Subject: Driverless sweeper for warehouses and factory halls

Hello,

We lease cleaning machines to warehouses and factories. Our customers can't find people for the night shift, so we want a driverless battery sweeper for dry floors. We expect to take 1,500 a year and can pay about €6,500 each, ex works.

It should sweep 2,500 m² an hour on open floor and clean right up to walls and racks. It must pick up anything from fine dust to a whole drinks can of 66 mm diameter, and the dust must not blow back into the hall. We want room for 40 litres of litter or 25 kg of grit, which one person can take out and empty. It has to run for 5 hours on a charge. Our posts charge at 24 V through two sprung pads, 220 mm apart and 560 mm above the floor; the machine drives up to them by itself.

Aisles can be as narrow as 1,300 mm, and it has to turn round in them. Ramps go up to 7 degrees. To pass under racking and fit in our vans it must stay within 1,100 mm long, 850 mm wide and 750 mm high, and under 125 kg.

People walk in these halls. From full speed on the level it must stop within 0.5 m, full or empty. It needs an emergency stop to ISO 13850, with controls to category 3 of ISO 13849-1. If the battery dies in an aisle, someone must be able to push the machine away.

The maker we have in mind has its own sheet-metal, machining, welding, painting and assembly shops. It has regular suppliers for mouldings, castings, forgings, extrusions, gears, rubber, springs, wiring and electronics.

Please tell us how you would build it.

Regards,
Purchasing, cleaning equipment

The designer's answer:

**What the hall asks of the machine**

I allow 117 kg for the empty robot, so it weighs 142 kg with 25 kg of grit. Three cases size it.

- Ramp: 142 × 9.81 × sin 7° = 170 N, or 8.5 N m at each of two driven wheels of 200 mm.
- Area: a 750 mm width at 1.1 m/s gives 2,970 m²/h. With 100 mm of overlap between lanes it is still 2,570.
- Energy: five hours at an estimated mean of 400 W take 2,000 Wh.

Lead-acid cells used to half their depth would weigh nearly 120 kg and break the mass limit. A lithium iron phosphate pack of 25.6 V and 80 Ah holds 2,048 Wh in 20 kg.

**Turning in a 1,300 mm aisle**

With the driven axle 100 mm from the tail, the nose would sweep a circle of about 1.8 m. So I put two driven wheels near the middle and steer by their difference in speed. The brushes reach 460 mm ahead of the axle and the rear corners lie 580 mm from its centre. The robot turns on the spot in 1,160 mm.

Two castors trail at the rear corners, and nothing supports the nose. The centre of mass must therefore stay well behind the axle. With the battery behind the axle it lies an estimated 82 mm back and 299 mm up, and the castors lift only at 9.81 × 82/299 = 2.7 m/s². Mirrored ahead of the axle, the battery would bring that down to about 1.4 m/s².

**Moving a drinks can on 400 W**

Suction alone loses. An 80 mm hose at 40 m/s carries 0.2 m³/s, and at 5 kPa that is 1,000 W of air power.

Instead, two side brushes of 375 mm push litter to the centre line. A 400 mm roller throws it over its own top, straight into a drawer behind. The brushes reach 50 mm past the hub caps, so they can run along a wall.

The can sets the roller's section. A hexagonal aluminium core of 66 mm across flats inside 200 mm bristles leaves 69 mm to the hood. The throat over the back wall is 72 mm and the drawer's inlet is 99 mm high.

The roller motor gives 0.57 × 60/16 = 2.1 N m through a toothed belt. Bristles pressed down with 30 N at a friction of 0.5 ask 1.5 N m. Each side brush asks 15 × 0.5 × 0.19 = 1.4 N m of a gear motor rated at 2.7.

**Keeping dust inside**

A fan draws air out of the drawer through a pleated H13 filter of 3 m², and four rubber flaps close the roller's chamber. To spare the battery, the fan runs at 70% of its speed, and should then move about 980 m³/h in free air, which is an estimate. A small motor with an eccentric weight shakes the filter clean between jobs.

**Two lifts on one shaft**

Brushes and roller must leave the floor for travel and follow it at work. A roller on one swinging arm would tilt its flaps as it sinks. Two arms of 100 mm and a stay keep the carriage level, so all the flaps come down together. The carriage drops 46 mm to the floor and has 22 mm more for hollows and wear.

Both links swing on one 15.9 mm steel shaft in lined bushes. Each has a self-locking 500 N actuator. Lifting the carriage takes 106 × 100/70 = 150 N without help from its balance spring. The actuators' pins lie in slots, at the links' end, so they only pull, and a link can ride up over a bump.

**Wheels with no room behind them**

At axle height the roller carriage's steel begins about 10 to 16 mm behind the axle line and leaves 19 mm to each side plate, so a geared motor can't lie there. Gearless hub motors fit inside the wheels. They are rated at 10 N m against 9.9 on the ramp, rolling resistance included, with 23 N m at peak. A spring-applied brake of 12 N m sits in each hub and holds the loaded robot on the ramp.

The hollow C45 axle stands out from one side plate. A wheel load of about 490 N acts 32.5 mm out, which gives about 64 MPa at the thread's core. The motor lead runs through the bore.

The drive limits rearward torque to 12 N m a wheel, or 240 N in all. Lifting the castors takes 117 × 9.81 × 82/299 = 315 N, so they stay down in a stop.

**Frame and covers at this price**

The frame is laser-cut mild steel. Two 4.76 mm side plates are welded to a deck that bends down as the bulkhead ahead of the drawer. An aluminium casting would need a large tool and machining; steel sheet needs no such tool and little machining, and changes easily.

The covers are injection-moulded ABS. Formed sheet has cheaper tools, but each cover needs trimming and bonded-in fixings. Even €600,000 of moulds, spread over five years and 7,500 machines, adds €80 each. Nose shell, front panel and top deck sit on slotted holes that take up their shrinkage.

The drawer is moulded in HDPE. It slides on two rails and rolls on two small wheels as it leaves them. A bar over its centre of mass carries it, and a rear handle tips it.

**Seeing, stopping and wiring**

A lidar on top, a depth camera and three smaller cameras feed the navigation computer. A two-channel safety relay watches the stop button, the drawer switch and a pressure-sensitive edge behind the foot of the front panel. It starts a controlled stop at once. After 0.6 s it cuts the drives and lets the brakes fall.

Motors, sensors, battery, relay and drivers are catalogue parts. Cables run through grommets and saddles, with free loops at both lifts.

**Building it and getting back in**

The frame is welded first. The carriage, arms and brush carrier are built on their shaft, offered up from below and shimmed between the plates. Wheels, brushes, bumper and electrics follow, then the nose, the top with fan and filter, the drawer and the sides.

The roller's bristle strips are changed through the bulkhead opening with the drawer out. The battery slides out through a window in the left side plate. Holding a key on the keypad lifts the brakes. With a dead battery, three screws in each hub cap, turned out five turns, free the wheel.

**Check against the brief**

The model below doesn't have the scanners, drop sensors and tubs asked for here; these and the open questions on litter and charging hold up its release.

- Size: met, about 1,000 × 750 × 680 mm over brush tips and latch screw, within 1,100 × 850 × 750.
- Mass: not shown. The 117 kg are an allowance, and leave just under 8 of the 125 for scanners, drop sensors and tubs; all of it is to be weighed.
- Area: not shown. 2,570 m²/h with overlap leaves 3% over the 2,500 asked, turns not counted. If only the 726 mm where the bristles lie flat get swept, it is 2,480. A smaller overlap is to be worked out.
- Walls: not shown. The last 12 mm hang on the bristles' splay at the outer edge, which is to be tested; if it falls short, the brushes must move outward.
- Aisle: met as modelled, 1,160 mm. The scanners at the rear corners must keep within 620 mm of the axle's centre, which leaves 30 mm a side.
- Ramp: to be tested, with brushes and roller raised. The slope takes 8.5 N m and rolling resistance of 2% another 1.4, of 10 rated. At 150 kg, the mass limit plus grit, they make 10.4, so the motors' heat on long ramps must be measured, and stronger ones chosen if they overheat. Sweeping uphill is to be tested.
- Stop on the level: to be tested. From 1.2 m/s at 150 kg it would take 0.45 m and leave about 40 ms for the reaction, so full speed is set to 1.1 m/s, which still sweeps 0.65 × 1.1 × 3,600 = 2,570 m²/h. Loaded, 240/142 = 1.69 m/s² then gives 0.36 m, which leaves about 130 ms. At 150 kg it takes 0.38 m and leaves about 110 ms.
- Litter: probably missed. There is room for about 45 litres to the rim, but the inlet's top lies 205 mm below it. Dry sand of 25 kg takes 16 litres and heaps above the inlet's sill. Both fillings are to be tested. Only about 21 litres lie below the inlet's top, so 40 of litter will probably choke it; would emptying at about 20 do? If not, or if grit spills over the sill, a higher inlet or a deeper drawer is to be worked out.
- Emptying by one person: missed. A full load of grit makes 28 kg, and one person should lift 25 kg at most. Two lift-out tubs must share the load; their room is to be worked out, and emptying is to be tested with users.
- Can: every passage is wide enough; pick-up is to be tested.
- Dust: to be tested, with the fan at 70% of its speed.
- Run time: the mean draw is to be tested. The roller at 1.5 N m and 800 rpm takes 126 W and the fan motor is rated at 200 W. Brushes and wheels add about 60 W, brakes and electronics 80. With a fifth lost in the motors, (326 + 60)/0.8 + 80 = 560 W would need 27 kg of battery and leave 1 kg for scanners and tubs. So the fan runs at 70% of its speed, where it takes 0.7³ × 200 = 69 W, and steady work at full load takes (126 + 69 + 60)/0.8 + 80 = 400 W. A pack of 60 Ah would last 1,536/400 = 3.8 hours; the one of 80 Ah lasts 2,048/400 = 5.1 when new, with no reserve as it ages. The scanners' draw isn't in this sum, and only 10 W are left for it. So a larger pack or a lower draw is to be worked out.
- Charging: the strips are at 561 mm and 220 mm apart. The pads meet their screw heads first, so the screws must be sunk or moved, and the contact tested. The pack needs about 29 V to fill; do your 24 V posts give that? If not, a converter is to be worked out. Docking unaided is to be tested.
- Emergency stop and category 3: laid out for both, to be assessed. The yellow background behind the button isn't in the model yet. If the drive fails to slow, 0.6 s at 1.1 m/s adds 0.66 m, so the slowing must be monitored.
- Pushing a dead robot: to be tested. On the level, rolling takes 28 N, and lowered brushes and roller 30. Beside a wall only 50 mm are left to reach the screws; if that's too tight, the release must change.
- Price: not costed. Tool-free sheet steel, moulded covers and catalogue drives serve it. The scanners and the battery of 2,048 Wh count against it and are to be priced first.

From full speed down a 7-degree ramp the loaded robot would need about 1.2 m to stop, because the torque limit is set to keep the castors down when it is empty. So the drive keeps to 0.5 m/s downhill, by the tilt that the computer's inertial unit reads. The tilt shows only once the robot is on the ramp, so ramps must be marked on the map, and it slows to 0.5 m/s before it starts down one. That brings the stop to 0.5²/(2 × 0.4) = 0.31 m plus reaction, even at 150 kg. The control board watches this limit and lets the brakes fall if it is passed; this is to be assessed with the emergency stop.

Other weak spots can't stay, and until they are gone the protection of people is missed. The safety edge covers only the middle 350 mm of the nose. Only the lidar looks to the rear. Safety laser scanners at the nose and, as the drawer fills the tail, at both rear corners must stop the robot before it touches anyone; their places, fields and cost are to be worked out. There is no drop sensor, so stairs and dock edges must be barred on the map. Drop sensors at both ends must stop it, and see an edge 0.5 m before a wheel gets there.

design.py (build123d, millimetres) builds the pieces and their assembly, and ends with product, the parts list, where each made piece names the folder of its shop programs. Its other words: bodies: what moves as one, the first standing still; joins: how the copies of a body hold; joints: a tree, each at 0 in the pose drawn; stops: copies that meet at the end of a range; loops: pins that close a linkage; couples: gears, screws, belts and cables; rolls: how it runs on the floor; springs: their two ends; cables: drawn only; order: each copy with the way it comes from, and how far; show: about six seconds of the product at work; along: threaded on before the wire is fixed; carries: the load of its use; yearly: how many are made in a year; spec: the ratings, loads, sizes and flows of such a product; drives: what moves each axis; tools: tool points with their payload. Part 1 of 5:

FILE: design.py
"""Beetle a driverless floor sweeper. x to the viewer's right, y to the rear, z up; the origin lies on the floor under the drive axle.
Frame, covers and the two swinging links are built about that origin; round pieces about their own axis."""
import math
from collections import defaultdict
from functools import cache

from build123d import *


UP = (Align.CENTER, Align.CENTER, Align.MIN)
DOWN = (Align.CENTER, Align.CENTER, Align.MAX)
FAR = 700  # reach of a cut that goes through everything
SIDES = (-1, 1)  # the robot's right and left
ACROSS, REARWARD, FORWARD, UPWARD, DOWNWARD = (1, 0, 0), (0, 1, 0), (0, -1, 0), (0, 0, 1), (0, 0, -1)

# ---------------------------------------------------------------- features that many pieces share

CLEAR = {2.5: 2.9, 3: 3.4, 4: 4.5, 5: 5.5, 6: 6.6, 8: 9}  # clearance holes; a hole of the thread's own size is tapped
CLINCH = {4: (5.4, 7.9), 5: (6.4, 8.7)}  # self-clinching nuts: hole and body
PITCH = {2.5: 0.45, 3: 0.5, 4: 0.7, 5: 0.8, 6: 1, 8: 1.25}
INSERT_L = 9  # brass inserts M5
INSERT_BOSS = (10.4, 6, INSERT_L + 0.5)  # outside, bore, and the length of its plain seat
SCREW_BOSS = (8, 3.4, 1)  # for thread-forming screws 4.2
SMALL_BOSS = (6, 2.4, 1)  # for thread-forming screws 2.9
BOSS_DRAFT = 0.6
RIB_ROOT_R = 0.8  # at the root of a moulded rib; between two walls the radius is half a wall
COVER_SLOT = (7, 5.8)  # for M5, as wide as ISO 273 coarse; a large moulded cover shrinks and grows along them


def spot(point, way):
    """A place whose z axis points this way."""
    return Plane(point, z_dir=way).location


def lean(length, degrees):
    return length * math.tan(math.radians(degrees))


def both(points):
    """Each point at -x and at +x."""
    return [(s * p[0], *p[1:]) for p in points for s in SIDES]


def symmetric(right):
    """An outline from its right half."""
    return [*right, *((-p[0], *p[1:]) for p in right[::-1])]


def grid(wide, long):
    return [(s * wide / 2, k * long / 2) for k in SIDES for s in SIDES]


def circle(diameter, count, start=0):
    turns = [math.radians(start + 360 * k / count) for k in range(count)]
    return [(diameter / 2 * math.cos(t), diameter / 2 * math.sin(t)) for t in turns]


def outline(points, radius=0):
    """A polygon with rounded corners; a third number is that corner's own radius."""
    area = sum(a[0] * b[1] - a[1] * b[0] for a, b in zip(points, [*points[1:], points[0]]))
    with BuildSketch(mode=Mode.PRIVATE) as face:
        Polygon(*[p[:2] for p in (points if area > 0 else points[::-1])], align=None)
        for p in points:
            if corner := p[2] if len(p) > 2 else radius:
                fillet(face.vertices().sort_by_distance(p[:2])[0], corner)
    return face.sketch


def folded(points, thick, radius):
    """The section of a bent sheet: the points run along one face, and the metal lies to their left."""
    ways = [(Vector(b) - Vector(a)).normalized() for a, b in zip(points, points[1:])]
    near, far = [], []
    for k, p in enumerate(points):
        before, after = ways[max(k - 1, 0)], ways[min(k, len(ways) - 1)]
        across = Vector(-before.Y - after.Y, before.X + after.X) * (thick / (1 + before.dot(after)))
        turn = before.cross(after).Z
        radii = (0, 0) if abs(turn) < 1e-9 else (radius + thick, radius) if turn > 0 else (radius, radius + thick)
        near.append((*p, radii[0]))
        far.append((p[0] + across.X, p[1] + across.Y, radii[1]))
    return outline(near + far[::-1])


def prism(face, plane, start=-FAR, end=FAR):
    """A sketch on a plane, drawn out between two depths."""
    with BuildPart(mode=Mode.PRIVATE) as solid:
        with BuildSketch(plane.offset(start)):
            add(face)
        extrude(amount=end - start)
    return solid.part


def turned(profile):
    """A profile of (radius, z), turned about z."""
    with BuildPart(mode=Mode.PRIVATE) as solid:
        with BuildSketch(Plane.XZ):
            add(outline(profile))
        revolve(axis=Axis.Z)
    return solid.part


def pocket(floor, size, way, flare, grow=0, reach=40):
    """A drafted recess that opens from a rounded rectangle on the floor plane along way; grow gives the back of its wall."""
    wide, high, corner = size
    base = floor.offset(-grow)
    with BuildPart(mode=Mode.PRIVATE) as recess:
        for plane, more in ((base, grow), (Plane(base.origin + Vector(way) * reach, base.x_dir, base.z_dir), grow + lean(reach, flare))):
            with BuildSketch(plane):
                RectangleRounded(wide + 2 * more, high + 2 * more, corner + more)
        loft(ruled=True)
    return recess.part


def bosses(tips, size, skin, length=90):
    """Cored and drafted screw bosses that run from their tips (z points away from the wall) into a skin."""
    outer, bore, seat = size[0] / 2, size[1] / 2, size[2]
    root = bore - lean(length - seat, BOSS_DRAFT)
    tube = turned([(bore, 0), (outer, 0), (outer + lean(length, BOSS_DRAFT), -length), (root, -length), (bore, -seat)])
    return Compound([tip * tube for tip in tips]) & skin


def holes(points, diameter):
    """Round holes in the sketch that is being drawn."""
    with Locations(*points):
        Circle(diameter / 2, mode=Mode.SUBTRACT)


def cover_slots(points):
    """Slots for a moulded cover's screws in the sketch that is being drawn. All point to the middle of the pattern, and so centre the cover."""
    middle = sum(map(Vector, points), Vector()) / len(points)
    with Locations(*(Location(p, math.degrees(math.atan2(p[1] - middle.Y, p[0] - middle.X))) for p in points)):
        SlotOverall(*COVER_SLOT)


def inside_corners(shape, within=None):
    """The edges at which two faces of a shape meet in a sharp inside corner; within: only those that lie in this solid."""
    sides = defaultdict(list)
    for face in shape.faces():
        for edge in face.edges():
            sides[edge].append(face)
    corners = ShapeList()
    for edge, faces in sides.items():
        if len(faces) == 2:
            left, right = (face.normal_at(edge @ 0.5) for face in faces)
            if left.get_angle(right) > 30 and left.cross(right).dot(edge % 0.5) < 0 and (within is None or within.is_inside(edge @ 0.5)):
                corners.append(edge)
    return corners


def ring(inner, outer, low, high):
    """A plain ring between two diameters and two heights."""
    with BuildPart() as part:
        with BuildSketch(Plane.XY.offset(low)):
            Circle(outer / 2)
            Circle(inner / 2, mode=Mode.SUBTRACT)
        extrude(amount=high - low)
    return part.part


def upright(x):
    """The plane of a plate that stands fore and aft: its sketch has y across and z up."""
    return Plane.YZ.offset(x)

# ---------------------------------------------------------------- the skin

WALL = 3  # moulded covers
SEAM = 1.2  # gap between two covers
# Control rows of the body: height, half width, front, x and y of the nose's corner, rear
BODY_ROWS = [(110, 297, -438, 266, -352, 530), (200, 295, -425, 255, -346, 530), (290, 290, -407, 238, -338, 530), (380, 284, -384, 218, -328, 530),
             (450, 276, -361, 200, -316, 530), (525, 254, -332, 183, -297, 530), (585, 238, -300, 172, -268, 529), (645, 221, -262, 158, -234, 526)]
FULL_WIDTH_Y = -70  # where the flanks of the nose reach the sides
# Control rows of the top: y, height on the centre line, fall to x = 200, x and height of the shoulder that carries a strip
TOP_ROWS = [(-360, 527, 17, 104, 0), (-300, 554, 17, 116, 1), (-240, 579, 19, 136, 5), (-170, 601, 20, 156, 4), (-100, 617, 7, 172, 1), (-30, 622, 4, 180, 0),
            (80, 616, 4, 180, 0), (200, 611, 4, 180, 0), (380, 606, 3, 180, 0), (560, 602, 3, 180, 0)]
SHOULDER_W = 16
TOP_EDGE_R = 3
TOP_SEAM = [(-360, 522), (-300, 526), (-220, 549), (-95, 584), (560, 584)]  # under hood and deck, seen from the side
SKIRT_Z = 131
# The nose's lower and upper edge lean 3 degrees or more to its pull right up to the seam, for the mould's halves to shut on
NOSE_EDGE = [(-460, 189), (-150, 158), (-129, 132), (-112, SKIRT_Z)]
NOSE_TOP = [*TOP_SEAM[:3], (-98, 583), (-85, TOP_SEAM[-1][1])]
NOSE_SEAM = [(-112, SKIRT_Z), (-85, 590)]  # between nose and side panels
HOOD_SEAM = [(0, -172), (72, -168), (126, -85), (300, -85)]  # between hood and deck, seen from above


def blend(points, t, closed=False):
    """The point at t on the cubic B-spline of these control points; an open one passes through both ends."""
    if closed:
        ring = [points[-1], *points, *points[:2]]
    else:
        ring = [[2 * a - b for a, b in zip(points[0], points[1])], *points, [2 * a - b for a, b in zip(points[-1], points[-2])]]
    t = t % len(points) if closed else t
    k = max(0, min(int(t), len(ring) - 4))
    u = t - k
    weights = ((1 - u) ** 3, 3 * u ** 3 - 6 * u * u + 4, -3 * u ** 3 + 3 * u * u + 3 * u + 1, u ** 3)
    return [sum(w * v for w, v in zip(weights, column)) / 6 for column in zip(*ring[k:k + 4])]


def solve(rising, value, low, high):
    """Where a rising function has this value."""
    for _ in range(40):
        middle = (low + high) / 2
        low, high = (middle, high) if rising(middle) < value else (low, middle)
    return low


def body_plan(row):
    """Control points of one level of the body, from the middle of the rear round by -x."""
    z, wide, front, x, y, rear = row
    half = [(0.42 * x, front + 0.13 * (y - front)), (0.82 * x, front + 0.55 * (y - front)), (x, y + 10), (0.55 * x + 0.45 * wide, 0.62 * y + 0.38 * FULL_WIDTH_Y),
            (wide - 1, FULL_WIDTH_Y - 30), (wide, 10), (wide, 150), (wide, 290), (wide, rear - 120), (wide, rear - 50), (wide - 40, rear), (wide - 115, rear)]
    return [(0, rear, z), *((-u, v, z) for u, v in half[::-1]), (0, front, z), *((u, v, z) for u, v in half)]


def body_point(u, v, depth=0):
    """A point of the body, u round it and v up it; depth moves it inward within its level."""
    def at(u, v):
        return Vector(*blend(body_plan(blend(BODY_ROWS, v)), u, closed=True))
    normal = (at(u + 0.01, v) - at(u - 0.01, v)).cross(at(u, v + 0.01) - at(u, v - 0.01)).normalized()
    level = Vector(normal.X, normal.Y)
    return at(u, v) - level * (depth / level.dot(level))


def nose_y(x, z):
    """Where the nose's surface lies."""
    plan = body_plan(blend(BODY_ROWS, solve(lambda v: blend(BODY_ROWS, v)[0], z, 0, len(BODY_ROWS) - 1)))
    middle = len(plan) // 2
    return blend(plan, solve(lambda u: blend(plan, u, True)[0], abs(x), middle, middle + 6), True)[1]


@cache
def body(depth):
    """The body as a solid, depth under its outer surface."""
    spans = len(body_plan(BODY_ROWS[0]))
    levels = []
    for v in range(2 * len(BODY_ROWS) - 1):
        points = [body_point(u / 3, v / 2, depth) for u in range(3 * spans)]
        levels.append(Wire([Edge.make_spline(points, periodic=True, parameters=list(range(3 * spans + 1)))]))
    return Solid.make_loft(levels)


def top_z(x, row):
    y, z, fall, shoulder, rise = row
    s = min(max((abs(x) - shoulder) / SHOULDER_W + 1, 0), 1)
    return z - fall * (x / 200) ** 2 + rise * s * s * (3 - 2 * s)


def top_row(y):
    return blend(TOP_ROWS, solve(lambda v: blend(TOP_ROWS, v)[0], y, 0, len(TOP_ROWS) - 1))


def top_stations(shoulder):
    """Places across the top, close together at the two shoulders."""
    half = [shoulder / 2 - 15, *(shoulder + SHOULDER_W * k for k in (-2.4, -1.5, -1, -0.5, 0, 0.5, 1.4)), shoulder / 2 + 155, 290]
    return [*(-x for x in half[::-1]), 0, *half]


@cache
def crown(depth):
    """All that lies depth under the surface of hood and deck."""
    sections = []
    for v in range(2 * len(TOP_ROWS) - 1):
        row, ahead, behind = (blend(TOP_ROWS, v / 2 + step) for step in (0, -0.01, 0.01))
        sink = depth * math.hypot(1, (behind[1] - ahead[1]) / (behind[0] - ahead[0]))
        points = [Vector(x, row[0], top_z(x, row) - sink) for x in top_stations(row[3])]
        corners = [points[-1], (points[-1].X, row[0], 490 - depth), (points[0].X, row[0], 490 - depth), points[0]]
        sections.append(Wire([Edge.make_spline(points, parameters=top_stations(150)), *(Edge.make_line(a, b) for a, b in zip(corners, corners[1:]))]))
    return Solid.make_loft(sections)


@cache
def cap(depth):
    """The body closed by its top."""
    with BuildPart() as top:
        add(body(depth))
        add(crown(depth), mode=Mode.INTERSECT)
    return top.part


def rim_edges(cover):
    """Where the top of a cover meets its skirt."""
    curved = {f: f.area for f in cover.faces().filter_by(GeomType.BSPLINE)}
    top = max((f for f in curved if f.normal_at().Z > 0.8), key=curved.get)
    skirt = [e for f, area in curved.items() if f != top and area > 2000 for e in f.edges()]
    return [e for e in top.outer_wire().edges() if e in skirt]

# ---------------------------------------------------------------- nose

FRONT = Plane.XZ  # x and z, seen from the front; its depth runs toward -y
PANEL_EDGE = [(243, 150), (214, 312), (193, 400), (176, 463), (162, 485), (141, 498), (86, 504.5), (0, 506.5)]  # right half
PANEL_GAP, NOSE_WALL, NOSE_BEVEL = 2.5, 3.8, 2.5
# Control rows of the panel: height, y on the centre line, inner and outer x of the bevel, depth of the bevel
PANEL_ROWS = [(160, -421, 224, 242, 8), (196, -421, 214, 235, 11), (220, -421.5, 208, 230, 12), (240, -419, 205, 227, 12), (313, -401, 192, 214, 12),
              (400, -375, 175, 193, 10), (460, -353, 163, 179, 7), (488, -341, 149, 168, 5), (506, -333, 122, 154, 4), (524, -325, 92, 138, 3)]
PANEL_WALL = 3.4  # along y
RECESS_R = 1  # corners behind the ledge and the recesses, which lie close together
LEDGE_ROWS = [(184, -420), (190, -426), (195.5, -429), (201, -429), (209, -419)]  # height and front of the bumper ledge
LEDGE_SAG = 104  # it falls back so far at x = 225
WINDOW = (132, 42, 4)
WINDOW_FLOOR = Plane((0, -357, 425), (1, 0, 0), (0, -math.cos(math.radians(18)), math.sin(math.radians(18))))
UPPER_TILT = 37  # the colour camera looks down
UPPER_WINDOW = (84, 24, 10)
UPPER_FLOOR = Plane((0, -323, 490), (1, 0, 0), (0, -math.cos(math.radians(UPPER_TILT)), -math.sin(math.radians(UPPER_TILT))))
UPPER_MOUTH = (98, 57, 6, -366, 473.5)  # size, corner, y and z
LIGHT = (68, 16, 7.9)
LIGHT_FLOORS = [Plane((0, y, z), (1, 0, 0), (0, -math.cos(math.radians(17)), math.sin(math.radians(17)))) for y, z in ((-376, 383), (-384.5, 355))]
LIGHT_BOARD_Y, LIGHT_BOARD_Z, LIGHT_SCREWS = -366, 369, 90
NOSE_PLATE_Y = -285
SHELL_BOSSES = both([(218, 360), (187, 468)])
PANEL_BOSSES = both([(170, 360), (130, 468)])


def panel_outline(grow=0):
    """The front panel seen from the front."""
    half = [Vector(p) for p in PANEL_EDGE]
    line = [*half, *(Vector(-p.X, p.Y) for p in half[-2::-1])]
    edge = Edge.make_spline(line, [line[1] - line[0], line[-1] - line[-2]])
    ways = [edge.tangent_at(p) for p in line]
    line = [p + Vector(way.Y, -way.X) * grow for p, way in zip(line, ways)]
    edge = Edge.make_spline(line, [ways[0], ways[-1]])
    return Face(Wire([edge, Edge.make_line(line[-1], line[0])]))


def nose_side(grow=0):
    """What belongs to the nose, seen from the side."""
    top = [(y, z - SEAM + grow) for y, z in NOSE_TOP]
    return outline([*((y, z - grow) for y, z in NOSE_EDGE), (0, SKIRT_Z - grow), (0, top[-1][1]), *top[::-1], (NOSE_EDGE[0][0], top[0][1])])


def behind_nose(shift):
    (y0, z0), (y1, z1) = NOSE_SEAM
    return prism(outline([(2 * y0 - y1 + shift, 2 * z0 - z1), (2 * y1 - y0 + shift, 2 * z1 - z0), (FAR, 2 * z1 - z0), (FAR, 2 * z0 - z1)]), Plane.YZ)


@cache
def make_nose_shell():
    with BuildPart() as shell:
        add(prism(nose_side(), Plane.YZ))
        add(behind_nose(-SEAM / 2), mode=Mode.SUBTRACT)
        add(body(0), mode=Mode.INTERSECT)
        add(body(NOSE_WALL), mode=Mode.SUBTRACT)
        add(prism(panel_outline(PANEL_GAP), FRONT, 250), mode=Mode.SUBTRACT)
        reveal = shell.faces().filter_by(GeomType.EXTRUSION)[0]
        chamfer(reveal.edges().sort_by(SortBy.LENGTH)[-2:].sort_by(Axis.Y)[0], NOSE_BEVEL)
        add(bosses([spot((x, NOSE_PLATE_Y, z), REARWARD) for x, z in SHELL_BOSSES], INSERT_BOSS, body(WALL / 2)))
    return shell.part


def panel_section(z, points, back):
    """A level of the panel: the curved face, the points that follow it at each side, and a straight back."""
    (x, y), middle = points[1], points[0][1]
    face = [(x * k / 5, middle + (y - middle) * (0.65 * (k / 5) ** 2 + 0.35 * (k / 5) ** 4), z) for k in range(-5, 6)]
    right = [*((u, v, z) for u, v in points[1:]), (points[-1][0], back, z)]
    corners = [*right, *((-u, v, w) for u, v, w in right[::-1])]
    return Wire([Edge.make_spline(face, parameters=list(range(11))), *(Edge.make_line(a, b) for a, b in zip(corners, corners[1:]))])


def upper_recess(grow):
    wide, high, corner, y, z = UPPER_MOUTH
    with BuildPart(mode=Mode.PRIVATE) as recess:
        with BuildSketch(UPPER_FLOOR.offset(-grow)):
            RectangleRounded(UPPER_WINDOW[0] + 2 * grow, UPPER_WINDOW[1] + 1.3 * grow, UPPER_WINDOW[2] + 0.6 * grow)
        with BuildSketch(Plane((0, y, z), (1, 0, 0), FORWARD)):
            RectangleRounded(wide + 2 * grow, high + 2.3 * grow, corner + grow)
        loft(ruled=True)
    return recess.part


@cache
def panel_form(share):
    """All that lies behind the panel's face (0), the middle of its wall (0.5) or its back (1)."""
    shift, grow, levels = share * PANEL_WALL, share * WALL, []
    for v in range(2 * len(PANEL_ROWS) - 1):
        z, middle, inner, outer, deep = blend(PANEL_ROWS, v / 2)
        rim = nose_y(outer, z) + 1 + shift
        levels.append(panel_section(z, [(0, middle + shift), (inner, rim + deep), (outer + (outer - inner) * 0.4, rim - deep * 0.4)], -290 + 10 * share))
    with BuildPart(mode=Mode.PRIVATE) as form:
        add(Solid.make_loft(levels))
        add(Solid.make_loft([panel_section(z, [(0, y + shift), (225, y + shift + LEDGE_SAG)], -300) for z, y in LEDGE_ROWS], ruled=True))
        add(pocket(WINDOW_FLOOR, WINDOW, FORWARD, 24, grow, 20), mode=Mode.SUBTRACT)
        add(upper_recess(grow), mode=Mode.SUBTRACT)
        add([pocket(floor, LIGHT, FORWARD, 2, grow, 20) for floor in LIGHT_FLOORS], mode=Mode.SUBTRACT)
    return form.part


@cache
def make_front_panel():
    with BuildPart() as panel:
        add(prism(panel_outline(), FRONT, 295))
        add(prism(nose_side(), Plane.YZ), mode=Mode.INTERSECT)
        add(panel_form(0), mode=Mode.INTERSECT)
        add(panel_form(1), mode=Mode.SUBTRACT)
        fillet(inside_corners(panel.part).filter_by(lambda edge: edge.bounding_box().size.Z > 100), WALL / 2)  # between the face and its two bevels
        fillet(inside_corners(panel.part, panel_form(0.5)), RECESS_R)
        with BuildSketch(FRONT):  # openings behind the panes and lenses
            with Locations((0, WINDOW_FLOOR.origin.Z)):
                RectangleRounded(WINDOW[0] - 14, WINDOW[1] - 14, 4)
            with Locations((0, UPPER_FLOOR.origin.Z + 1)):
                SlotOverall(UPPER_WINDOW[0] - 30, 11)
            with Locations(*((0, floor.origin.Z) for floor in LIGHT_FLOORS)):
                SlotOverall(LIGHT[0] - 14, 5)
        extrude(amount=FAR, mode=Mode.SUBTRACT)
        add(bosses([spot((x, NOSE_PLATE_Y, z), REARWARD) for x, z in PANEL_BOSSES], INSERT_BOSS, panel_form(0.5)))
        add(bosses([spot((s * LIGHT_SCREWS / 2, LIGHT_BOARD_Y, LIGHT_BOARD_Z), REARWARD) for s in SIDES], SMALL_BOSS, panel_form(0.5), 30))
    return panel.part


PANE_T, LENS_T = 2, 3  # the panes are smoked and the lenses opal; both let light through


def pane(size, thick, play=1):
    with BuildPart() as glass:
        with BuildSketch():
            RectangleRounded(size[0] - play, size[1] - play, size[2] - play / 2)
        extrude(amount=thick)
    return glass.part


def make_camera_window():
    return pane(WINDOW, PANE_T, 1.5)


def make_upper_window():
    return pane(UPPER_WINDOW, PANE_T, 4)


@cache
def make_light_lens():
    return pane(LIGHT, LENS_T, 8.2)


@cache
def make_light_seal():
    """As cut: it is squeezed between the lens and its recess."""
    with BuildPart() as seal:
        add(pane(LIGHT, LENS_T, -0.8))
        add(pane(LIGHT, LENS_T, 9), mode=Mode.SUBTRACT)
    return seal.part


# ---------------------------------------------------------------- hood, deck and lid

UPPER_DECK_Z, UPPER_DECK_T = 543, 2.66  # the steel deck under them
UPPER_DECK_TOP = UPPER_DECK_Z + UPPER_DECK_T
HOOD_BOSSES = both([(90, -205), (160, -115)])
DECK_BOSSES = both([(196, -40), (196, 200), (196, 415)])
STRIP = [(136, -285), (152, -285), (198, -100), (180, -100)]
STRIP_T = 1.8
LID_W, LID_Y0, LID_Y1, LID_CORNER = 352, 206, 446, 18
LID_TOP, LID_FLOOR = 612, 601
CATCH_AT, CATCH_D, CATCH_FLATS, CATCH_CAM = Pos(0, 415, LID_TOP), 19, 16, 25  # holds the lid on its gasket
CATCH_GRIP, CATCH_RAMP = LID_TOP - LID_FLOOR + WALL, (11, 4.5)  # the ramp's run and drop
LID_PLANE = Plane((0, (LID_Y0 + LID_Y1) / 2, LID_FLOOR))
FILTER_Y = 336  # middle of the filter and of the opening over it
LID_OPENING = (324, 194, 10)
PLENUM = (338, 452, 16, 220)  # width, length, corner and middle of the wall round the clean air
PLENUM_WALL, PLENUM_GAP = 2.6, 2.5  # at its foot; its gasket as squeezed
CONSOLE = (250, 50, 12)  # well of the stop button, the keypad and the key switch
CONSOLE_FLOOR = Plane((0, 482, 588))
WELL_R = 1  # corners of the wells of lid and console, which are shallow and lie close together
STOP_X, KEY_X, SWITCH_HOLE = -90, 90, 22.3
KEYPAD, KEYPAD_HOLE, KEYPAD_DEPTH = (96, 36, 4), (92, 33), 30  # DIN 43700
HINGE_X, HINGE_Y, HINGE_SIZE, HINGE_PITCH, HINGE_SEAT = 45, LID_Y0 - 1, 40, 25, 4.4  # torque hinges 40 x 40
LIDAR_AT = Location((0, -100, 635), (4, 0, 0))  # middle of the plinth's top
LIDAR_WELL = (112, 84, 8)  # opening in the deck under the plinth


def hood_plan(shift):
    """What belongs to the hood, seen from above."""
    right = [(x, y + shift, 30) for x, y in HOOD_SEAM[1:-1]]
    x, y = HOOD_SEAM[-1]
    return outline([(-x, y + shift), *((-u, v, r) for u, v, r in right[::-1]), *right, (x, y + shift), (x, -FAR), (-x, -FAR)])


def over_seam(shift):
    return prism(outline([*((y, z + shift) for y, z in TOP_SEAM), (TOP_SEAM[-1][0], FAR), (TOP_SEAM[0][0], FAR)]), Plane.YZ)


@cache
def make_hood():
    with BuildPart() as hood:
        add(over_seam(SEAM))
        add(prism(hood_plan(-SEAM / 2), Plane.XY), mode=Mode.INTERSECT)
        add(cap(0), mode=Mode.INTERSECT)
        add(cap(WALL), mode=Mode.SUBTRACT)
        fillet(inside_corners(hood.part), WALL / 2)
        add(bosses([spot((x, y, UPPER_DECK_TOP), DOWNWARD) for x, y in HOOD_BOSSES], INSERT_BOSS, crown(WALL / 2)))
        fillet(rim_edges(hood), TOP_EDGE_R)
    return hood.part


@cache
def make_left_strip():
    with BuildPart() as strip:
        add(prism(outline(STRIP, 2), Plane.XY, 500))
        add(crown(-STRIP_T), mode=Mode.INTERSECT)
        add(crown(0), mode=Mode.SUBTRACT)
    return strip.part


def mirrored(part):
    with BuildPart() as other:
        add(part.mirror(Plane.YZ))
    return other.part


def make_right_strip():
    return mirrored(make_left_strip())


def deck_well(floor, size, depth):
    with BuildPart(mode=Mode.PRIVATE) as well:
        add(pocket(floor, size, UPWARD, 2, depth))
        fillet(well.edges().group_by(Axis.Z)[0], WELL_R + depth)
    return well.part


@cache
def deck_form(depth):
    with BuildPart(mode=Mode.PRIVATE) as form:
        add(cap(depth))
        add(deck_well(LID_PLANE, (LID_W + 3, LID_Y1 - LID_Y0 + 3, LID_CORNER + 1.5), depth), mode=Mode.SUBTRACT)
        add(deck_well(CONSOLE_FLOOR, CONSOLE, depth), mode=Mode.SUBTRACT)
    return form.part


def hinge_holes(side):
    """Screws of the leaves ahead of the pin (-1) or behind it (1)."""
    return [(s * HINGE_X + k * HINGE_PITCH / 2, HINGE_Y + side * HINGE_PITCH / 2) for s in SIDES for k in SIDES]


@cache
def make_top_deck():
    wide, long, corner, middle = PLENUM
    foot = Plane((0, middle, UPPER_DECK_TOP + PLENUM_GAP))
    with BuildPart() as deck:
        add(over_seam(0))
        add(prism(hood_plan(SEAM / 2), Plane.XY), mode=Mode.SUBTRACT)
        add(deck_form(0), mode=Mode.INTERSECT)
        add(deck_form(WALL), mode=Mode.SUBTRACT)
        fillet(inside_corners(deck.part).sort_by(SortBy.LENGTH)[-2:], WALL / 2)  # under the rim
        fillet(inside_corners(deck.part), WELL_R)
        with BuildPart(mode=Mode.PRIVATE) as plenum:
            add(pocket(foot, (wide + PLENUM_WALL, long + PLENUM_WALL, corner + PLENUM_WALL / 2), UPWARD, BOSS_DRAFT, reach=80))
            add(pocket(foot, (wide - PLENUM_WALL, long - PLENUM_WALL, corner - PLENUM_WALL / 2), UPWARD, -BOSS_DRAFT, reach=80), mode=Mode.SUBTRACT)
            add(deck_form(WALL / 2), mode=Mode.INTERSECT)
        add(plenum.part)
        fillet(inside_corners(deck.part), RIB_ROOT_R)
        add(bosses([spot((x, y, UPPER_DECK_TOP), DOWNWARD) for x, y in DECK_BOSSES], INSERT_BOSS, crown(WALL / 2)))
        with BuildSketch(Plane.XY.offset(LID_TOP)):  # flat seats of the hinges
            with Locations(*((s * HINGE_X, HINGE_Y - HINGE_PITCH / 2 - 1) for s in SIDES)):
                RectangleRounded(HINGE_SIZE + 2, 16, 3)
        extrude(amount=-HINGE_SEAT)
        with BuildSketch(Plane.XY.offset(LID_FLOOR - 25)):
            with Locations((0, FILTER_Y)):
                RectangleRounded(*LID_OPENING)
            with Locations((0, LIDAR_AT.position.Y)):
                RectangleRounded(*LIDAR_WELL)
            with Locations((STOP_X, CONSOLE_FLOOR.origin.Y), (KEY_X, CONSOLE_FLOOR.origin.Y)):
                Circle(SWITCH_HOLE / 2)
            with Locations((0, CONSOLE_FLOOR.origin.Y)):
                RectangleRounded(*KEYPAD_HOLE, 1)
            with Locations(*hinge_holes(-1)):
                Circle(CLEAR[4] / 2)
        extrude(amount=60, mode=Mode.SUBTRACT)
        fillet(rim_edges(deck), TOP_EDGE_R)
    return deck.part


@cache
def lid_form(depth):
    return pocket(Plane((0, LID_PLANE.origin.Y, LID_TOP - depth)), (LID_W - 2 - 2 * depth, LID_Y1 - LID_Y0 - 2 - 2 * depth, LID_CORNER - 1 - depth), DOWNWARD, 5, reach=20)


def make_filter_lid():
    with BuildPart() as lid:
        add(lid_form(0))
        fillet(lid.edges().group_by(Axis.Z)[-1], 2.5)
        add(lid_form(WALL), mode=Mode.SUBTRACT)
        split(bisect_by=Plane.XY.offset(LID_FLOOR + 2))
        with BuildSketch(Plane.XY.offset(LID_TOP - WALL)):  # ribs against the suction
            with Locations((0, FILTER_Y)):
                with GridLocations(90, 0, 4, 1):
                    Rectangle(2.2, LID_OPENING[1] - 16)
                with GridLocations(0, 110, 1, 2):
                    Rectangle(LID_OPENING[0] - 16, 2.2)
        extrude(amount=-3)
        with Locations(*((x, y, LID_TOP) for x, y in hinge_holes(1))):
            Hole(CLEAR[4] / 2, 2 * WALL)
        with BuildSketch(Plane(CATCH_AT)):
            Circle(CATCH_D / 2 + 0.15)
            Rectangle(CATCH_FLATS + 0.3, 2 * CATCH_D, mode=Mode.INTERSECT)
        extrude(amount=-WALL, mode=Mode.SUBTRACT)
    return lid.part


# ---------------------------------------------------------------- lidar plinth and guard, in the frame of LIDAR_AT

PLINTH_TOP = (118, 96, 12)
PLINTH_WALL = 2.5
PLINTH_RIBS = [(62.5, -5, 34), (67, -9.5, 31), (71.5, -14, 28), (76, -18.5, 25)]  # reach in x, height of the tread, half length less 5
PLINTH_BOSSES, PLINTH_BOSS_Z = grid(92, 56), -36
PLINTH_VENT = (74, -25.5)  # slot at its foot: width and top
PLINTH_SLOT = 2  # louvres between the ribs let the lidar's heat out
LIDAR_NECK = 46
GUARD_H, GUARD_CAP = 44, 5
GUARD_X, GUARD_Y = (35, 21), (27, 20)  # half widths at foot and top
GUARD_WINDOW_X, GUARD_WINDOW_Y = (24, 14), (20, 15)
GUARD_SCREWS, GUARD_THREAD = grid(57, 45.5), 7


@cache
def plinth_form(depth):
    wide, long, corner = PLINTH_TOP
    with BuildPart(mode=Mode.PRIVATE) as form:
        with BuildSketch(Plane.XY.offset(-depth)):
            RectangleRounded(wide - 2 * depth, long - 2 * depth, corner - depth)
        with BuildSketch(Plane((0, -7, -50 - depth))):
            RectangleRounded(wide + 22 - 2 * depth, long + 32 - 2 * depth, corner + 6 - depth)
        loft(ruled=True)
        if depth < 1:
            fillet(form.edges().group_by(Axis.Z)[-1], 3)
        for reach, tread, half in PLINTH_RIBS:
            add(pocket(Plane((0, 0, tread - depth)), (2 * reach - 2 * depth, 2 * half + 10 - 2 * depth, 9 - depth), DOWNWARD, 24, reach=44 + tread))
    return form.part


def plinth_seat():
    return LIDAR_AT.inverse() * crown(-0.3)


def plinth_vent():
    wide, top = PLINTH_VENT
    return pocket(Plane((0, -PLINTH_TOP[1] / 2 - 15, top)), (wide, 30, 1), DOWNWARD, 3, reach=20)


def plinth_slots():
    with BuildPart(mode=Mode.PRIVATE) as slots:
        for reach, tread, half in PLINTH_RIBS[:-1]:
            with BuildSketch(Plane((0, 0, tread), (1, 0, 0), DOWNWARD)):
                with Locations(*grid(2 * reach + PLINTH_SLOT + 0.6, half - 4)):
                    SlotOverall(half - 7, PLINTH_SLOT, rotation=90)
            extrude(amount=10, taper=1.5)
    return slots.part


@cache
def make_lidar_plinth():
    with BuildPart() as plinth:
        add(plinth_form(0))
        add(plinth_form(PLINTH_WALL), mode=Mode.SUBTRACT)
        for z in (0, PLINTH_RIBS[0][1]):  # under the top and under the first tread
            fillet(inside_corners(plinth.part).filter_by(lambda edge: abs(edge.center().Z - z + PLINTH_WALL) < 0.01), PLINTH_WALL / 2)
        add(plinth_seat(), mode=Mode.SUBTRACT)
        add(plinth_vent(), mode=Mode.SUBTRACT)
        add(bosses([spot((x, y, PLINTH_BOSS_Z), DOWNWARD) for x, y in PLINTH_BOSSES], SCREW_BOSS, plinth_form(PLINTH_WALL / 2), 40))
        with BuildSketch(Plane.XY.offset(1)):
            Circle(LIDAR_NECK / 2 + 0.5)
            with Locations(*GUARD_SCREWS):
                Circle(CLEAR[3] / 2)
        extrude(amount=-5, mode=Mode.SUBTRACT)
        add(plinth_slots(), mode=Mode.SUBTRACT)
    return plinth.part


def guard_form(depth=0):
    with BuildPart(mode=Mode.PRIVATE) as form:
        for k, z in enumerate((0, GUARD_H)):
            with BuildSketch(Plane.XY.offset(z)):
                RectangleRounded(2 * (GUARD_X[k] - depth), 2 * (GUARD_Y[k] - depth), 2.5 - depth)
        loft(ruled=True)
    return form.part


def guard_windows():
    high = GUARD_H - GUARD_CAP
    return [prism(outline([(-foot, 0), (foot, 0), (top, high, 1.5), (-top, high, 1.5)]), plane) for plane, (foot, top) in ((Plane.XZ, GUARD_WINDOW_X), (Plane.YZ, GUARD_WINDOW_Y))]


def guard_blank():
    with BuildPart() as guard:
        add(guard_form())
        chamfer(guard.edges().group_by(Axis.Z)[-1], 1)
        for window in guard_windows():
            add(window, mode=Mode.SUBTRACT)
    return guard.part


def make_lidar_guard():
    with BuildPart() as guard:
        add(guard_blank())
        with Locations(*GUARD_SCREWS):
            Cylinder(1.5, GUARD_THREAD, align=UP, mode=Mode.SUBTRACT)
    return guard.part


# ---------------------------------------------------------------- sides and rear

SIDE_X = 230  # outer faces of the frame
WHEEL_R = 100
ARCH = [(285, [(114, 183), (76, 212)]), (311, [(88, 167), (62, 181)])]  # x, and the corners of the wheel arch there
ARCH_R = 65
PANEL_FIXINGS = [(y, z, length) for y in (-45, 410) for z, length in ((240, 50), (490, 20))]  # standoffs from the frame
REAR_SEAM_X = 226
REAR_PANEL_Z = 472  # lower edge, over the hopper
LOUVRES = (250, 440, 150, 6, 14, 6)  # y and z of their middle, length, width, pitch, count
POD_FRONT = [(236, 543), (285, 516), (295.5, 467), (291, 453), (262, 424)]
POD_PLAN = [(240, -73), (299, 83), (240, 135)]
POD_WALL, POD_RIM = 2.4, 1.5  # its edge ends bluntly, so high over the panel
POD_WINDOW = (27, 50, 11)
POD_FACET = Vector(POD_PLAN[1]) - Vector(POD_PLAN[0])
POD_FLOOR = Plane(Vector(*POD_PLAN[0], 480) + POD_FACET * 0.67, POD_FACET, (POD_FACET.Y, -POD_FACET.X, 0)).offset(-2.3)
POD_SCREWS = [(72, 498, 256), (72, 466, 265)]  # y, z and x of the seats
POD_CAMERA_X, POD_CAMERA_SCREWS = 256, 36
REAR_FIELD = (330, 130, 12)  # sunk field of the rear panel
REAR_FLOOR = Plane((0, 524, 512), (-1, 0, 0), REARWARD)
REAR_SCREWS = both([(90, 512), (138, 512)])
CONTACT, CONTACT_X, CONTACT_Z, CONTACT_SCREWS = (70, 18, 3.04), 110, 561, 44  # charge contacts
SLEEVE, SLEEVE_HOLE, LUG_T, LUG_OFFSET, LUG_L = (10, 8), 13, 1, 11, 13  # their current passes a brass sleeve that stands clear of the panel
LATCH_Z, LATCH_STOP_R, LATCH_STOP_ANGLE = 512, 42, 255  # the open latch leans on a screw head, past its top
LATCH_STOP = (-LATCH_STOP_R * math.sin(math.radians(LATCH_STOP_ANGLE)), LATCH_Z - LATCH_STOP_R * math.cos(math.radians(LATCH_STOP_ANGLE)))


def arch(depth):
    with BuildPart(mode=Mode.PRIVATE) as flare:
        for k, (x, corners) in enumerate(ARCH):
            (y0, z0), (y1, z1) = corners
            more = depth * (1.5 if k == 0 else 0.3)
            right = [(y0 - more, SKIRT_Z - 10 - depth), (y0 - more, z0 - 0.45 * more, 12), (y1 - 0.35 * more, z1 - more, 20)]
            with BuildSketch(Plane.YZ.offset(x - k * depth)):
                add(outline(symmetric(right)))
        loft(ruled=True)
    return flare.part


def dimple(x, y, z, depth, radius=6.5):
    """A conical seat for a screw head or a boss, with its floor at x."""
    return spot((x - depth, y, z), (1, 0, 0)) * turned([(0, 0), (radius + depth * 0.85, 0), (radius + depth * 0.85 + 6, 35), (0, 35)])


@cache
def side_form(depth):
    with BuildPart(mode=Mode.PRIVATE) as form:
        add(body(depth))
        split(bisect_by=Plane.YZ.offset(REAR_SEAM_X - 10 - depth))
        add(arch(depth))
        add([dimple(SIDE_X + length + WALL, y, z, depth) for y, z, length in PANEL_FIXINGS], mode=Mode.SUBTRACT)
        add([dimple(x, y, z, depth, 4.6) for y, z, x in POD_SCREWS], mode=Mode.SUBTRACT)
    return form.part


@cache
def make_left_panel():
    y, z, long, wide, pitch, count = LOUVRES
    with BuildPart() as panel:
        with Locations((REAR_SEAM_X + SEAM / 2, 0, SKIRT_Z)):
            Box(200, 2 * FAR, FAR, align=(Align.MIN, Align.CENTER, Align.MIN))
        add(behind_nose(SEAM / 2), mode=Mode.INTERSECT)
        add(over_seam(-SEAM), mode=Mode.SUBTRACT)
        add(side_form(0), mode=Mode.INTERSECT)
        add(side_form(WALL), mode=Mode.SUBTRACT)
        fillet(inside_corners(panel.part, side_form(WALL / 2)), WALL / 2)
        with BuildSketch(Plane.YZ):
            with Locations((0, WHEEL_R)):
                Circle(ARCH_R)
            with Locations((y, z)):
                with GridLocations(0, pitch, 1, count):
                    SlotOverall(long, wide)
            with Locations((POD_FLOOR.origin.Y, POD_FLOOR.origin.Z)):  # for the side camera
                RectangleRounded(32, 50, 6)
            with Locations(*(p[:2] for p in PANEL_FIXINGS)):
                Circle(CLEAR[5] / 2)
            with Locations(*(p[:2] for p in POD_SCREWS)):
                Circle(CLEAR[4] / 2)
        extrude(amount=FAR, mode=Mode.SUBTRACT)
    return panel.part


def make_right_panel():
    return mirrored(make_left_panel())


@cache
def pod_form(depth):
    with BuildPart(mode=Mode.PRIVATE) as form:
        for plane, corners, mode in ((Plane.XZ, POD_FRONT, Mode.ADD), (Plane.XY, POD_PLAN, Mode.INTERSECT)):
            with BuildSketch(plane) as face:
                ends = [(corners[-1][0] - 30, corners[-1][1]), (corners[0][0] - 30, corners[0][1])]
                add(outline([corners[0], *((*p, 9) for p in corners[1:-1]), corners[-1], *ends]))
                if depth:
                    offset(amount=-depth, kind=Kind.INTERSECTION)
            extrude(amount=FAR, both=True, mode=mode)
        add(pocket(POD_FLOOR, POD_WINDOW, (1, 0, 0), 3, depth, 12), mode=Mode.SUBTRACT)
    return form.part


def pod_footprint():
    foot = (pod_form(0) - body(-POD_RIM)).faces().filter_by(GeomType.BSPLINE).sort_by(SortBy.AREA)[-1]
    with BuildSketch(mode=Mode.PRIVATE) as face:
        with BuildLine():
            for edge in foot.outer_wire().edges():
                Spline(*(tuple(edge @ (k / 4))[1:] for k in range(5)))
        make_face()
        fillet(face.vertices(), 2.5)
    return face.sketch


@cache
def make_left_pod():
    eye = POD_FLOOR.origin
    with BuildPart() as pod:
        add(pod_form(0))
        add(prism(pod_footprint(), Plane.YZ), mode=Mode.INTERSECT)
        add(pod_form(POD_WALL), mode=Mode.SUBTRACT)
        add(body(-0.3), mode=Mode.SUBTRACT)
        fillet(inside_corners(pod.part, pod_form(POD_WALL / 2)), POD_WALL / 2)
        with Locations(spot(eye, (1, 0, 0))):
            Cylinder(7, 20, mode=Mode.SUBTRACT)
        add(bosses([spot((x, y, z), (-1, 0, 0)) for y, z, x in POD_SCREWS], SCREW_BOSS, pod_form(POD_WALL / 2), 45))
        add(bosses([spot((POD_CAMERA_X, eye.Y, eye.Z + s * POD_CAMERA_SCREWS / 2), (-1, 0, 0)) for s in SIDES], SMALL_BOSS, pod_form(POD_WALL / 2), 30))
    return pod.part


def make_right_pod():
    return mirrored(make_left_pod())


@cache
def make_pod_window():
    return pane(POD_WINDOW, PANE_T, 2.4)


@cache
def rear_form(depth):
    with BuildPart(mode=Mode.PRIVATE) as form:
        add(body(depth))
        split(bisect_by=Plane.XZ.offset(depth - 400), keep=Keep.BOTTOM)
        add(pocket(REAR_FLOOR, REAR_FIELD, REARWARD, 15, depth, 12), mode=Mode.SUBTRACT)
    return form.part


def contact_holes():
    return [(s * CONTACT_X + k * CONTACT_SCREWS / 2, CONTACT_Z) for s in SIDES for k in SIDES]


@cache
def make_rear_panel():
    with BuildPart() as panel:
        with Locations((0, 500, REAR_PANEL_Z)):
            Box(2 * REAR_SEAM_X - SEAM, 160, TOP_SEAM[-1][1] - SEAM - REAR_PANEL_Z, align=UP)
        add(rear_form(0), mode=Mode.INTERSECT)
        add(rear_form(WALL), mode=Mode.SUBTRACT)
        with BuildSketch(FRONT):
            with Locations(*REAR_SCREWS, LATCH_STOP, *contact_holes()):
                Circle(CLEAR[5] / 2)
            with Locations(*both([(CONTACT_X, CONTACT_Z)])):
                Circle(SLEEVE_HOLE / 2)
            with Locations((0, LATCH_Z)):
                Circle(4.2)
        extrude(amount=-FAR, mode=Mode.SUBTRACT)
    return panel.part

# ---------------------------------------------------------------- side brushes, about their own axis; z = 0 at the bristles' tips

BRUSH_R, BRUSH_X, BRUSH_Y = 187.5, 188, -273
BRUSH_PITCH, BRUSH_ROLL = 3.5, 4.5  # they lean forward and inward
BRUSH_Z = BRUSH_R * math.sin(math.radians(math.hypot(BRUSH_PITCH, BRUSH_ROLL))) + 0.02
CARRIER_AT = Location((0, BRUSH_Y, BRUSH_Z), (BRUSH_PITCH, 0, 0))
DISC_D, DISC_TOP, DISC_LOW, DISC_WALL = 170, 132, 116, 3
DISC_HOLES, DISC_HOLE_D = 28, 3.5
DISC_RIB = (2, 10)  # thickness and depth of the ribs and of the ring that joins them under the boss
ROOT_R, ROOT_Z, TUFTS = 84, 99, 84
RING_Z = DISC_LOW + 2  # the bristle ring's flange
RING_SCREWS = circle(132, 4, 45)
BOSS_D, BOSS_TOP, BOSS_THREAD = 28, 156, 12
BOSS_SCREWS, BOSS_PILOT = circle(19, 3, 180), (8, 2.5)
GEAR_FACE = 164  # the gear motor's face
GEAR_D, GEAR_L, GEAR_MOTOR_L, GEAR_SHAFT, GEAR_SHAFT_L, GEAR_FLAT, GEAR_PILOT = 52, 55, 62, 12, 22, 5, 26
GEAR_SCREWS, GEAR_THREAD = circle(42, 4, 45), 10
SET_SCREW_Z = 149


def brush_at(side):
    return CARRIER_AT * Location((side * BRUSH_X, 0, 0), (0, -side * BRUSH_ROLL, 0))


@cache
def disc_form(depth):
    r = DISC_D / 2 - depth
    return turned([(0, DISC_LOW - 10), (r + lean(10, 1), DISC_LOW - 10), (r - lean(DISC_TOP - DISC_LOW, 1), DISC_TOP - depth, 0 if depth else 1.5), (0, DISC_TOP - depth)])


def disc_holes():
    return [spot((x, y, DISC_LOW + 7), (x, y, 0)) for x, y in circle(DISC_D, DISC_HOLES)]


def disc_blank():
    with BuildPart() as disc:
        add(disc_form(0))
        add(disc_form(DISC_WALL), mode=Mode.SUBTRACT)
        split(bisect_by=Plane.XY.offset(DISC_LOW))
        (thick, deep), roof, hub = DISC_RIB, DISC_TOP - DISC_WALL, BOSS_D / 2
        with BuildSketch(Plane.XY.offset(roof)):
            with PolarLocations(46.5, 8, 22.5):
                Rectangle(63, thick)
        extrude(amount=-deep, taper=1)
        add(turned([(hub, roof), (hub + thick, roof), (hub + thick - lean(deep, 1), roof - deep), (hub + lean(deep, 1), roof - deep)]))
        add(bosses([spot((x, y, RING_Z), DOWNWARD) for x, y in RING_SCREWS], SCREW_BOSS, disc_form(DISC_WALL / 2), 20))
        with Locations((0, 0, DISC_TOP)):
            Hole(BOSS_PILOT[0] / 2 + 0.1, 2 * DISC_WALL)
            with Locations(*BOSS_SCREWS):
                Hole(CLEAR[4] / 2, 2 * DISC_WALL)
    return disc.part


@cache
def make_brush_disc():
    with BuildPart() as disc:
        add(disc_blank())
        with Locations(*disc_holes()):
            Cylinder(DISC_HOLE_D / 2, 8, mode=Mode.SUBTRACT)
    return disc.part


@cache
def make_bristle_ring():
    with BuildPart() as ring:
        add(turned([(BRUSH_R, 0), (ROOT_R, ROOT_Z), (ROOT_R - 9, ROOT_Z), (BRUSH_R - 3, 0)]))
        with BuildSketch():  # the tufts part toward their tips
            with Locations(*(Rot(Z=360 * (k + 0.2 * math.sin(2.4 * k)) / TUFTS) for k in range(TUFTS))):
                Polygon((ROOT_R + 2, -0.15), (BRUSH_R + 1, -0.7), (BRUSH_R + 1, 0.7), (ROOT_R + 2, 0.15), align=None)
        extrude(amount=ROOT_Z, mode=Mode.SUBTRACT)
        add(turned([(ROOT_R - 9, ROOT_Z), (ROOT_R, ROOT_Z), (ROOT_R, ROOT_Z + 4), (ROOT_R - 4, ROOT_Z + 7), (ROOT_R - 4, RING_Z), (58, RING_Z), (58, RING_Z - 3), (ROOT_R - 9, RING_Z - 3)]))
        with Locations(*((x, y, RING_Z) for x, y in RING_SCREWS)):
            Hole(CLEAR[4] / 2, 4)
    return ring.part


def drive_boss_blank():
    r, floor = BOSS_D / 2, GEAR_FACE - GEAR_SHAFT_L - 1
    pilot, long = BOSS_PILOT[0] / 2, BOSS_PILOT[1]
    return turned([(0, DISC_TOP - long), (pilot - 0.5, DISC_TOP - long), (pilot, DISC_TOP - long + 0.5), (pilot, DISC_TOP), (r - 0.5, DISC_TOP), (r, DISC_TOP + 0.5), (r, BOSS_TOP - 1), (r - 1, BOSS_TOP),
                   (GEAR_SHAFT / 2 + 0.5, BOSS_TOP), (GEAR_SHAFT / 2, BOSS_TOP - 0.5), (GEAR_SHAFT / 2, floor), (0, floor)])


@cache
def make_drive_boss():
    with BuildPart() as boss:
        add(drive_boss_blank())
        with Locations(*((x, y, DISC_TOP) for x, y in BOSS_SCREWS)):
            Cylinder(2, BOSS_THREAD, align=UP, mode=Mode.SUBTRACT)
        with Locations(spot((0, 0, SET_SCREW_Z), (1, 0, 0))):
            Cylinder(2.5, BOSS_D, align=UP, mode=Mode.SUBTRACT)
    return boss.part


@cache
def make_brush_gear_motor():
    with BuildPart() as motor:
        with Locations((0, 0, GEAR_FACE)):
            Cylinder(GEAR_D / 2, GEAR_L, align=UP)
            chamfer(motor.edges().filter_by(GeomType.CIRCLE), 0.5)
            Cylinder(GEAR_D / 2 - 0.5, GEAR_L + GEAR_MOTOR_L, align=UP)
            Cylinder(GEAR_PILOT / 2, 2.5, align=DOWN)
            Cylinder(GEAR_SHAFT / 2 + 0.1, 16, mode=Mode.SUBTRACT)
            with Locations(*GEAR_SCREWS):
                Cylinder(2.5, GEAR_THREAD, align=UP, mode=Mode.SUBTRACT)
        with Locations((0, GEAR_D / 2, GEAR_FACE + GEAR_L + GEAR_MOTOR_L - 10)):  # socket
            Box(14, 12, 12)
    return motor.part

@cache
def make_brush_motor_shaft():
    with BuildPart() as shaft:
        with Locations((0, 0, GEAR_FACE - GEAR_SHAFT_L)):
            Cylinder(GEAR_SHAFT / 2 - 0.015, GEAR_SHAFT_L + 8, align=UP)
            chamfer(shaft.edges().group_by(Axis.Z)[0], 0.4)
            with Locations((GEAR_FLAT, 0, 0)):
                Box(4, GEAR_SHAFT, 16, align=(Align.MIN, Align.CENTER, Align.MIN), mode=Mode.SUBTRACT)
    return shaft.part

# ---------------------------------------------------------------- hub motors, about their axis

THICK, PLATE, SHEET, THIN, SKIN = 7.94, 4.76, 3.04, 1.9, 1.52  # steel gauges
INNER_X = SIDE_X - PLATE
AXLE_THREAD, AXLE_END, AXLE_FLAT = 16, -23, 6.5  # M16 x 1.5
AXLE_D, AXLE_SEAT_FLAT, AXLE_BORE, AXLE_BORE_END = 25, 11, 8, 62
AXLE_FLANGE = (31, 23, 26)  # diameter, from, to
LEAD_SLOT = (7.94, 45, 65)  # width, from, to: past the stator, so that this has the whole flat and is seated before its lead is threaded
LEAD_CHANNEL = (10, 22, 64)  # in the brake, open toward the stator: width, reach from the axis, to
WHEEL_BEARING, WHEEL_BEARING_Z = (25, 47, 12, 32), 11  # 6005: bore, outside, width, inner ring
CAP_BEARING, CAP_BEARING_Z = (17, 35, 10, 22.8), 78  # 6003
WHEEL_SEAL = (32, 42, 7)
RIM_D, RIM_BORE, RIM_FROM, RIM_WEB, RIM_TO = 170, 148, 11, 50, 55
NECK_D, NECK_BORE, NECK_TO, RIM_THREAD = 118, 100, 81, 12
MAGNET_BORE, MAGNET_FROM, MAGNET_TO = 136.4, 21, 47
COVER_T, COVER_BOSS = 5, 56
COVER_SCREWS = circle(159, 6, 30)
CAP_D, CAP_FACE_D, CAP_TO, CAP_SEAT, CAP_COUNTERBORE = 125, 92, 95, 85, 7.938
CAP_SCREWS = circle(109, 6)
BRAKE_D, BRAKE_FROM, BRAKE_DISC, BRAKE_TO = 96, 44, (66.2, 69.8), 74
# Three screws M5 in the hub cap drive the brake disc. Five turns out, they free the wheel, so that a dead robot can be pushed away
RELEASE_SCREWS, RELEASE_SEAT, RELEASE_COUNTERBORE = circle(86, 3, 30), 86.5, 9.5
TYRE_FROM, TYRE_TO = 12, 53
SEAT_FIT = 0.025  # a bearing's seat is so much smaller than its outer ring; the bearings' C3 clearance takes it up
CLIP_25, CLIP_15 = (25, 23.9, 1.2, 1.3), (15, 14.3, 1, 1.1)  # DIN 471: shaft, groove, thickness, groove width


def wheel_at(side):
    return Location((side * SIDE_X, 0, WHEEL_R), (0, side * 90, 0))


def flatted(diameter, flat):
    """A round section with one flat, at +y."""
    with BuildSketch(mode=Mode.PRIVATE) as section:
        Circle(diameter / 2)
        with Locations((0, flat)):
            Rectangle(diameter, diameter, align=(Align.CENTER, Align.MIN), mode=Mode.SUBTRACT)
    return section.sketch


def axle_blank():
    thread, r, bore, end = AXLE_THREAD / 2, AXLE_D / 2, AXLE_BORE / 2, CAP_BEARING[0] / 2
    flange, low, high = AXLE_FLANGE
    groove, tip = BRAKE_TO + 0.05, CAP_BEARING_Z + CAP_BEARING[2]
    return turned([(bore, AXLE_END), (thread - 1, AXLE_END), (thread, AXLE_END + 1), (thread, 0.5), (r - 0.5, 0.5), (r, 1), (r, low), (flange / 2, low), (flange / 2, high), (r, high),
                   (r, groove), (CLIP_25[1] / 2, groove), (CLIP_25[1] / 2, groove + CLIP_25[3]), (r, groove + CLIP_25[3]), (r, CAP_BEARING_Z - 1.5), (r - 1.5, CAP_BEARING_Z), (end, CAP_BEARING_Z),
                   (end, tip - 0.5), (end - 0.5, tip), (0, tip), (0, AXLE_BORE_END + lean(bore, 31)), (bore, AXLE_BORE_END)])


@cache
def make_axle():
    wide, low, high = LEAD_SLOT
    with BuildPart() as axle:
        add(axle_blank())
        for flat, start, end in ((AXLE_FLAT, AXLE_END, 0.5), (AXLE_SEAT_FLAT, AXLE_FLANGE[2], CAP_BEARING_Z)):
            with Locations((0, flat, start)):
                Box(2 * AXLE_D, 10, end - start, align=(Align.CENTER, Align.MIN, Align.MIN), mode=Mode.SUBTRACT)
        with BuildSketch(Plane.ZX):  # the lead of stator and brake drops into the bore here
            with Locations(((low + high) / 2, 0)):
                SlotOverall(high - low, wide)
        extrude(amount=AXLE_D, mode=Mode.SUBTRACT)
    return axle.part


@cache
def make_axle_collar():
    bore, r = AXLE_D / 2 + 0.025, WHEEL_SEAL[0] / 2
    with BuildPart() as collar:
        add(turned([(bore + 0.3, 0), (r - 0.5, 0), (r, 0.5), (r, WHEEL_BEARING_Z - 1), (r - 0.5, WHEEL_BEARING_Z), (bore + 0.3, WHEEL_BEARING_Z), (bore, WHEEL_BEARING_Z - 0.3), (bore, 0.3)]))
    return collar.part


def rim_blank():
    r, bore, neck, hole = RIM_D / 2, RIM_BORE / 2, NECK_D / 2, NECK_BORE / 2
    return turned([(bore + 0.5, RIM_FROM), (r - 0.5, RIM_FROM), (r, RIM_FROM + 0.5), (r, RIM_TO - 1), (r - 1, RIM_TO), (neck, RIM_TO, 2), (neck, NECK_TO - 0.5), (neck - 0.5, NECK_TO), (hole + 0.5, NECK_TO),
                   (hole, NECK_TO - 0.5), (hole, RIM_WEB), (bore - 3, RIM_WEB), (bore - 3, MAGNET_TO), (bore, MAGNET_TO), (bore, RIM_FROM + 0.5)])


@cache
def make_wheel_rim():
    with BuildPart() as rim:
        add(rim_blank())
        with Locations(*((x, y, RIM_FROM) for x, y in COVER_SCREWS)):
            Cylinder(2, RIM_THREAD, align=UP, mode=Mode.SUBTRACT)
        with Locations(*((x, y, NECK_TO) for x, y in CAP_SCREWS)):
            Cylinder(2, RIM_THREAD, align=DOWN, mode=Mode.SUBTRACT)
    return rim.part


def wheel_cover_blank():
    r, spigot, boss, seal, seat = RIM_D / 2 - 1, RIM_BORE / 2 - 0.025, COVER_BOSS / 2, WHEEL_SEAL[1] / 2, (WHEEL_BEARING[1] - SEAT_FIT) / 2
    face, nose, end = RIM_FROM - COVER_T, WHEEL_BEARING_Z - WHEEL_SEAL[2] - 1, WHEEL_BEARING_Z + WHEEL_BEARING[2]
    return turned([(seal + 0.5, nose), (boss - 1, nose), (boss + 2, face), (r - 0.5, face), (r, face + 0.5), (r, RIM_FROM), (spigot, RIM_FROM), (spigot, RIM_FROM + 1.5), (spigot - 0.5, RIM_FROM + 2),
                   (boss, RIM_FROM + 2), (boss, end - 0.5), (boss - 0.5, end), (seat + 0.5, end), (seat, end - 0.5), (seat, WHEEL_BEARING_Z), (seal, WHEEL_BEARING_Z), (seal, nose + 0.5)])


@cache
def make_wheel_cover():
    with BuildPart() as cover:
        add(wheel_cover_blank())
        with Locations(*COVER_SCREWS):
            Hole(CLEAR[4] / 2)
    return cover.part


def hub_cap_blank():
    spigot, seat, floor = NECK_BORE / 2 - 0.025, (CAP_BEARING[1] - SEAT_FIT) / 2, CAP_BEARING_Z + CAP_BEARING[2]
    return turned([(seat + 0.5, CAP_BEARING_Z), (spigot - 0.5, CAP_BEARING_Z), (spigot, CAP_BEARING_Z + 0.5), (spigot, NECK_TO), (CAP_D / 2, NECK_TO), (CAP_D / 2, NECK_TO + 2), (CAP_FACE_D / 2, CAP_TO), (0, CAP_TO),
                   (0, floor + 2), (seat - 3, floor + 2), (seat - 3, floor), (seat, floor), (seat, CAP_BEARING_Z + 0.5)])


@cache
def make_hub_cap():
    with BuildPart() as hub:
        add(hub_cap_blank())
        with Locations(*((x, y, CAP_SEAT) for x, y in CAP_SCREWS)):
            Cylinder(CAP_COUNTERBORE / 2, 20, align=UP, mode=Mode.SUBTRACT)
            Hole(CLEAR[4] / 2)
        with Locations(*((x, y, RELEASE_SEAT) for x, y in RELEASE_SCREWS)):
            Cylinder(RELEASE_COUNTERBORE / 2, 20, align=UP, mode=Mode.SUBTRACT)
            Hole(2.5)
    return hub.part


@cache
def make_tyre():
    with BuildPart() as tyre:
        add(turned([(RIM_D / 2, TYRE_FROM), (WHEEL_R, TYRE_FROM, 5), (WHEEL_R, TYRE_TO, 5), (RIM_D / 2, TYRE_TO)]))
    return tyre.part


@cache
def make_wheel_stator():
    with BuildPart() as stator:
        add(turned([(0, AXLE_FLANGE[2]), (20, AXLE_FLANGE[2]), (20, 36), (49.5, 36), (49.5, MAGNET_FROM + 0.5), (MAGNET_BORE / 2 - 0.7, MAGNET_FROM + 0.5), (MAGNET_BORE / 2 - 0.7, MAGNET_TO - 0.5),
                    (49.5, MAGNET_TO - 0.5), (49.5, 40), (20, 40), (20, BRAKE_FROM), (0, BRAKE_FROM)]))
        with BuildSketch(Plane.XY.offset(MAGNET_FROM - 3)):  # coils
            with PolarLocations(59, 27):
                Rectangle(12, 10.5)
        extrude(amount=MAGNET_TO - MAGNET_FROM + 5)
        with Locations((37, 0, 36)):  # the encoder's reader
            Box(8, 14, 20, align=DOWN)
        add(prism(flatted(AXLE_D + 0.05, AXLE_SEAT_FLAT + 0.03), Plane.XY), mode=Mode.SUBTRACT)
    return stator.part
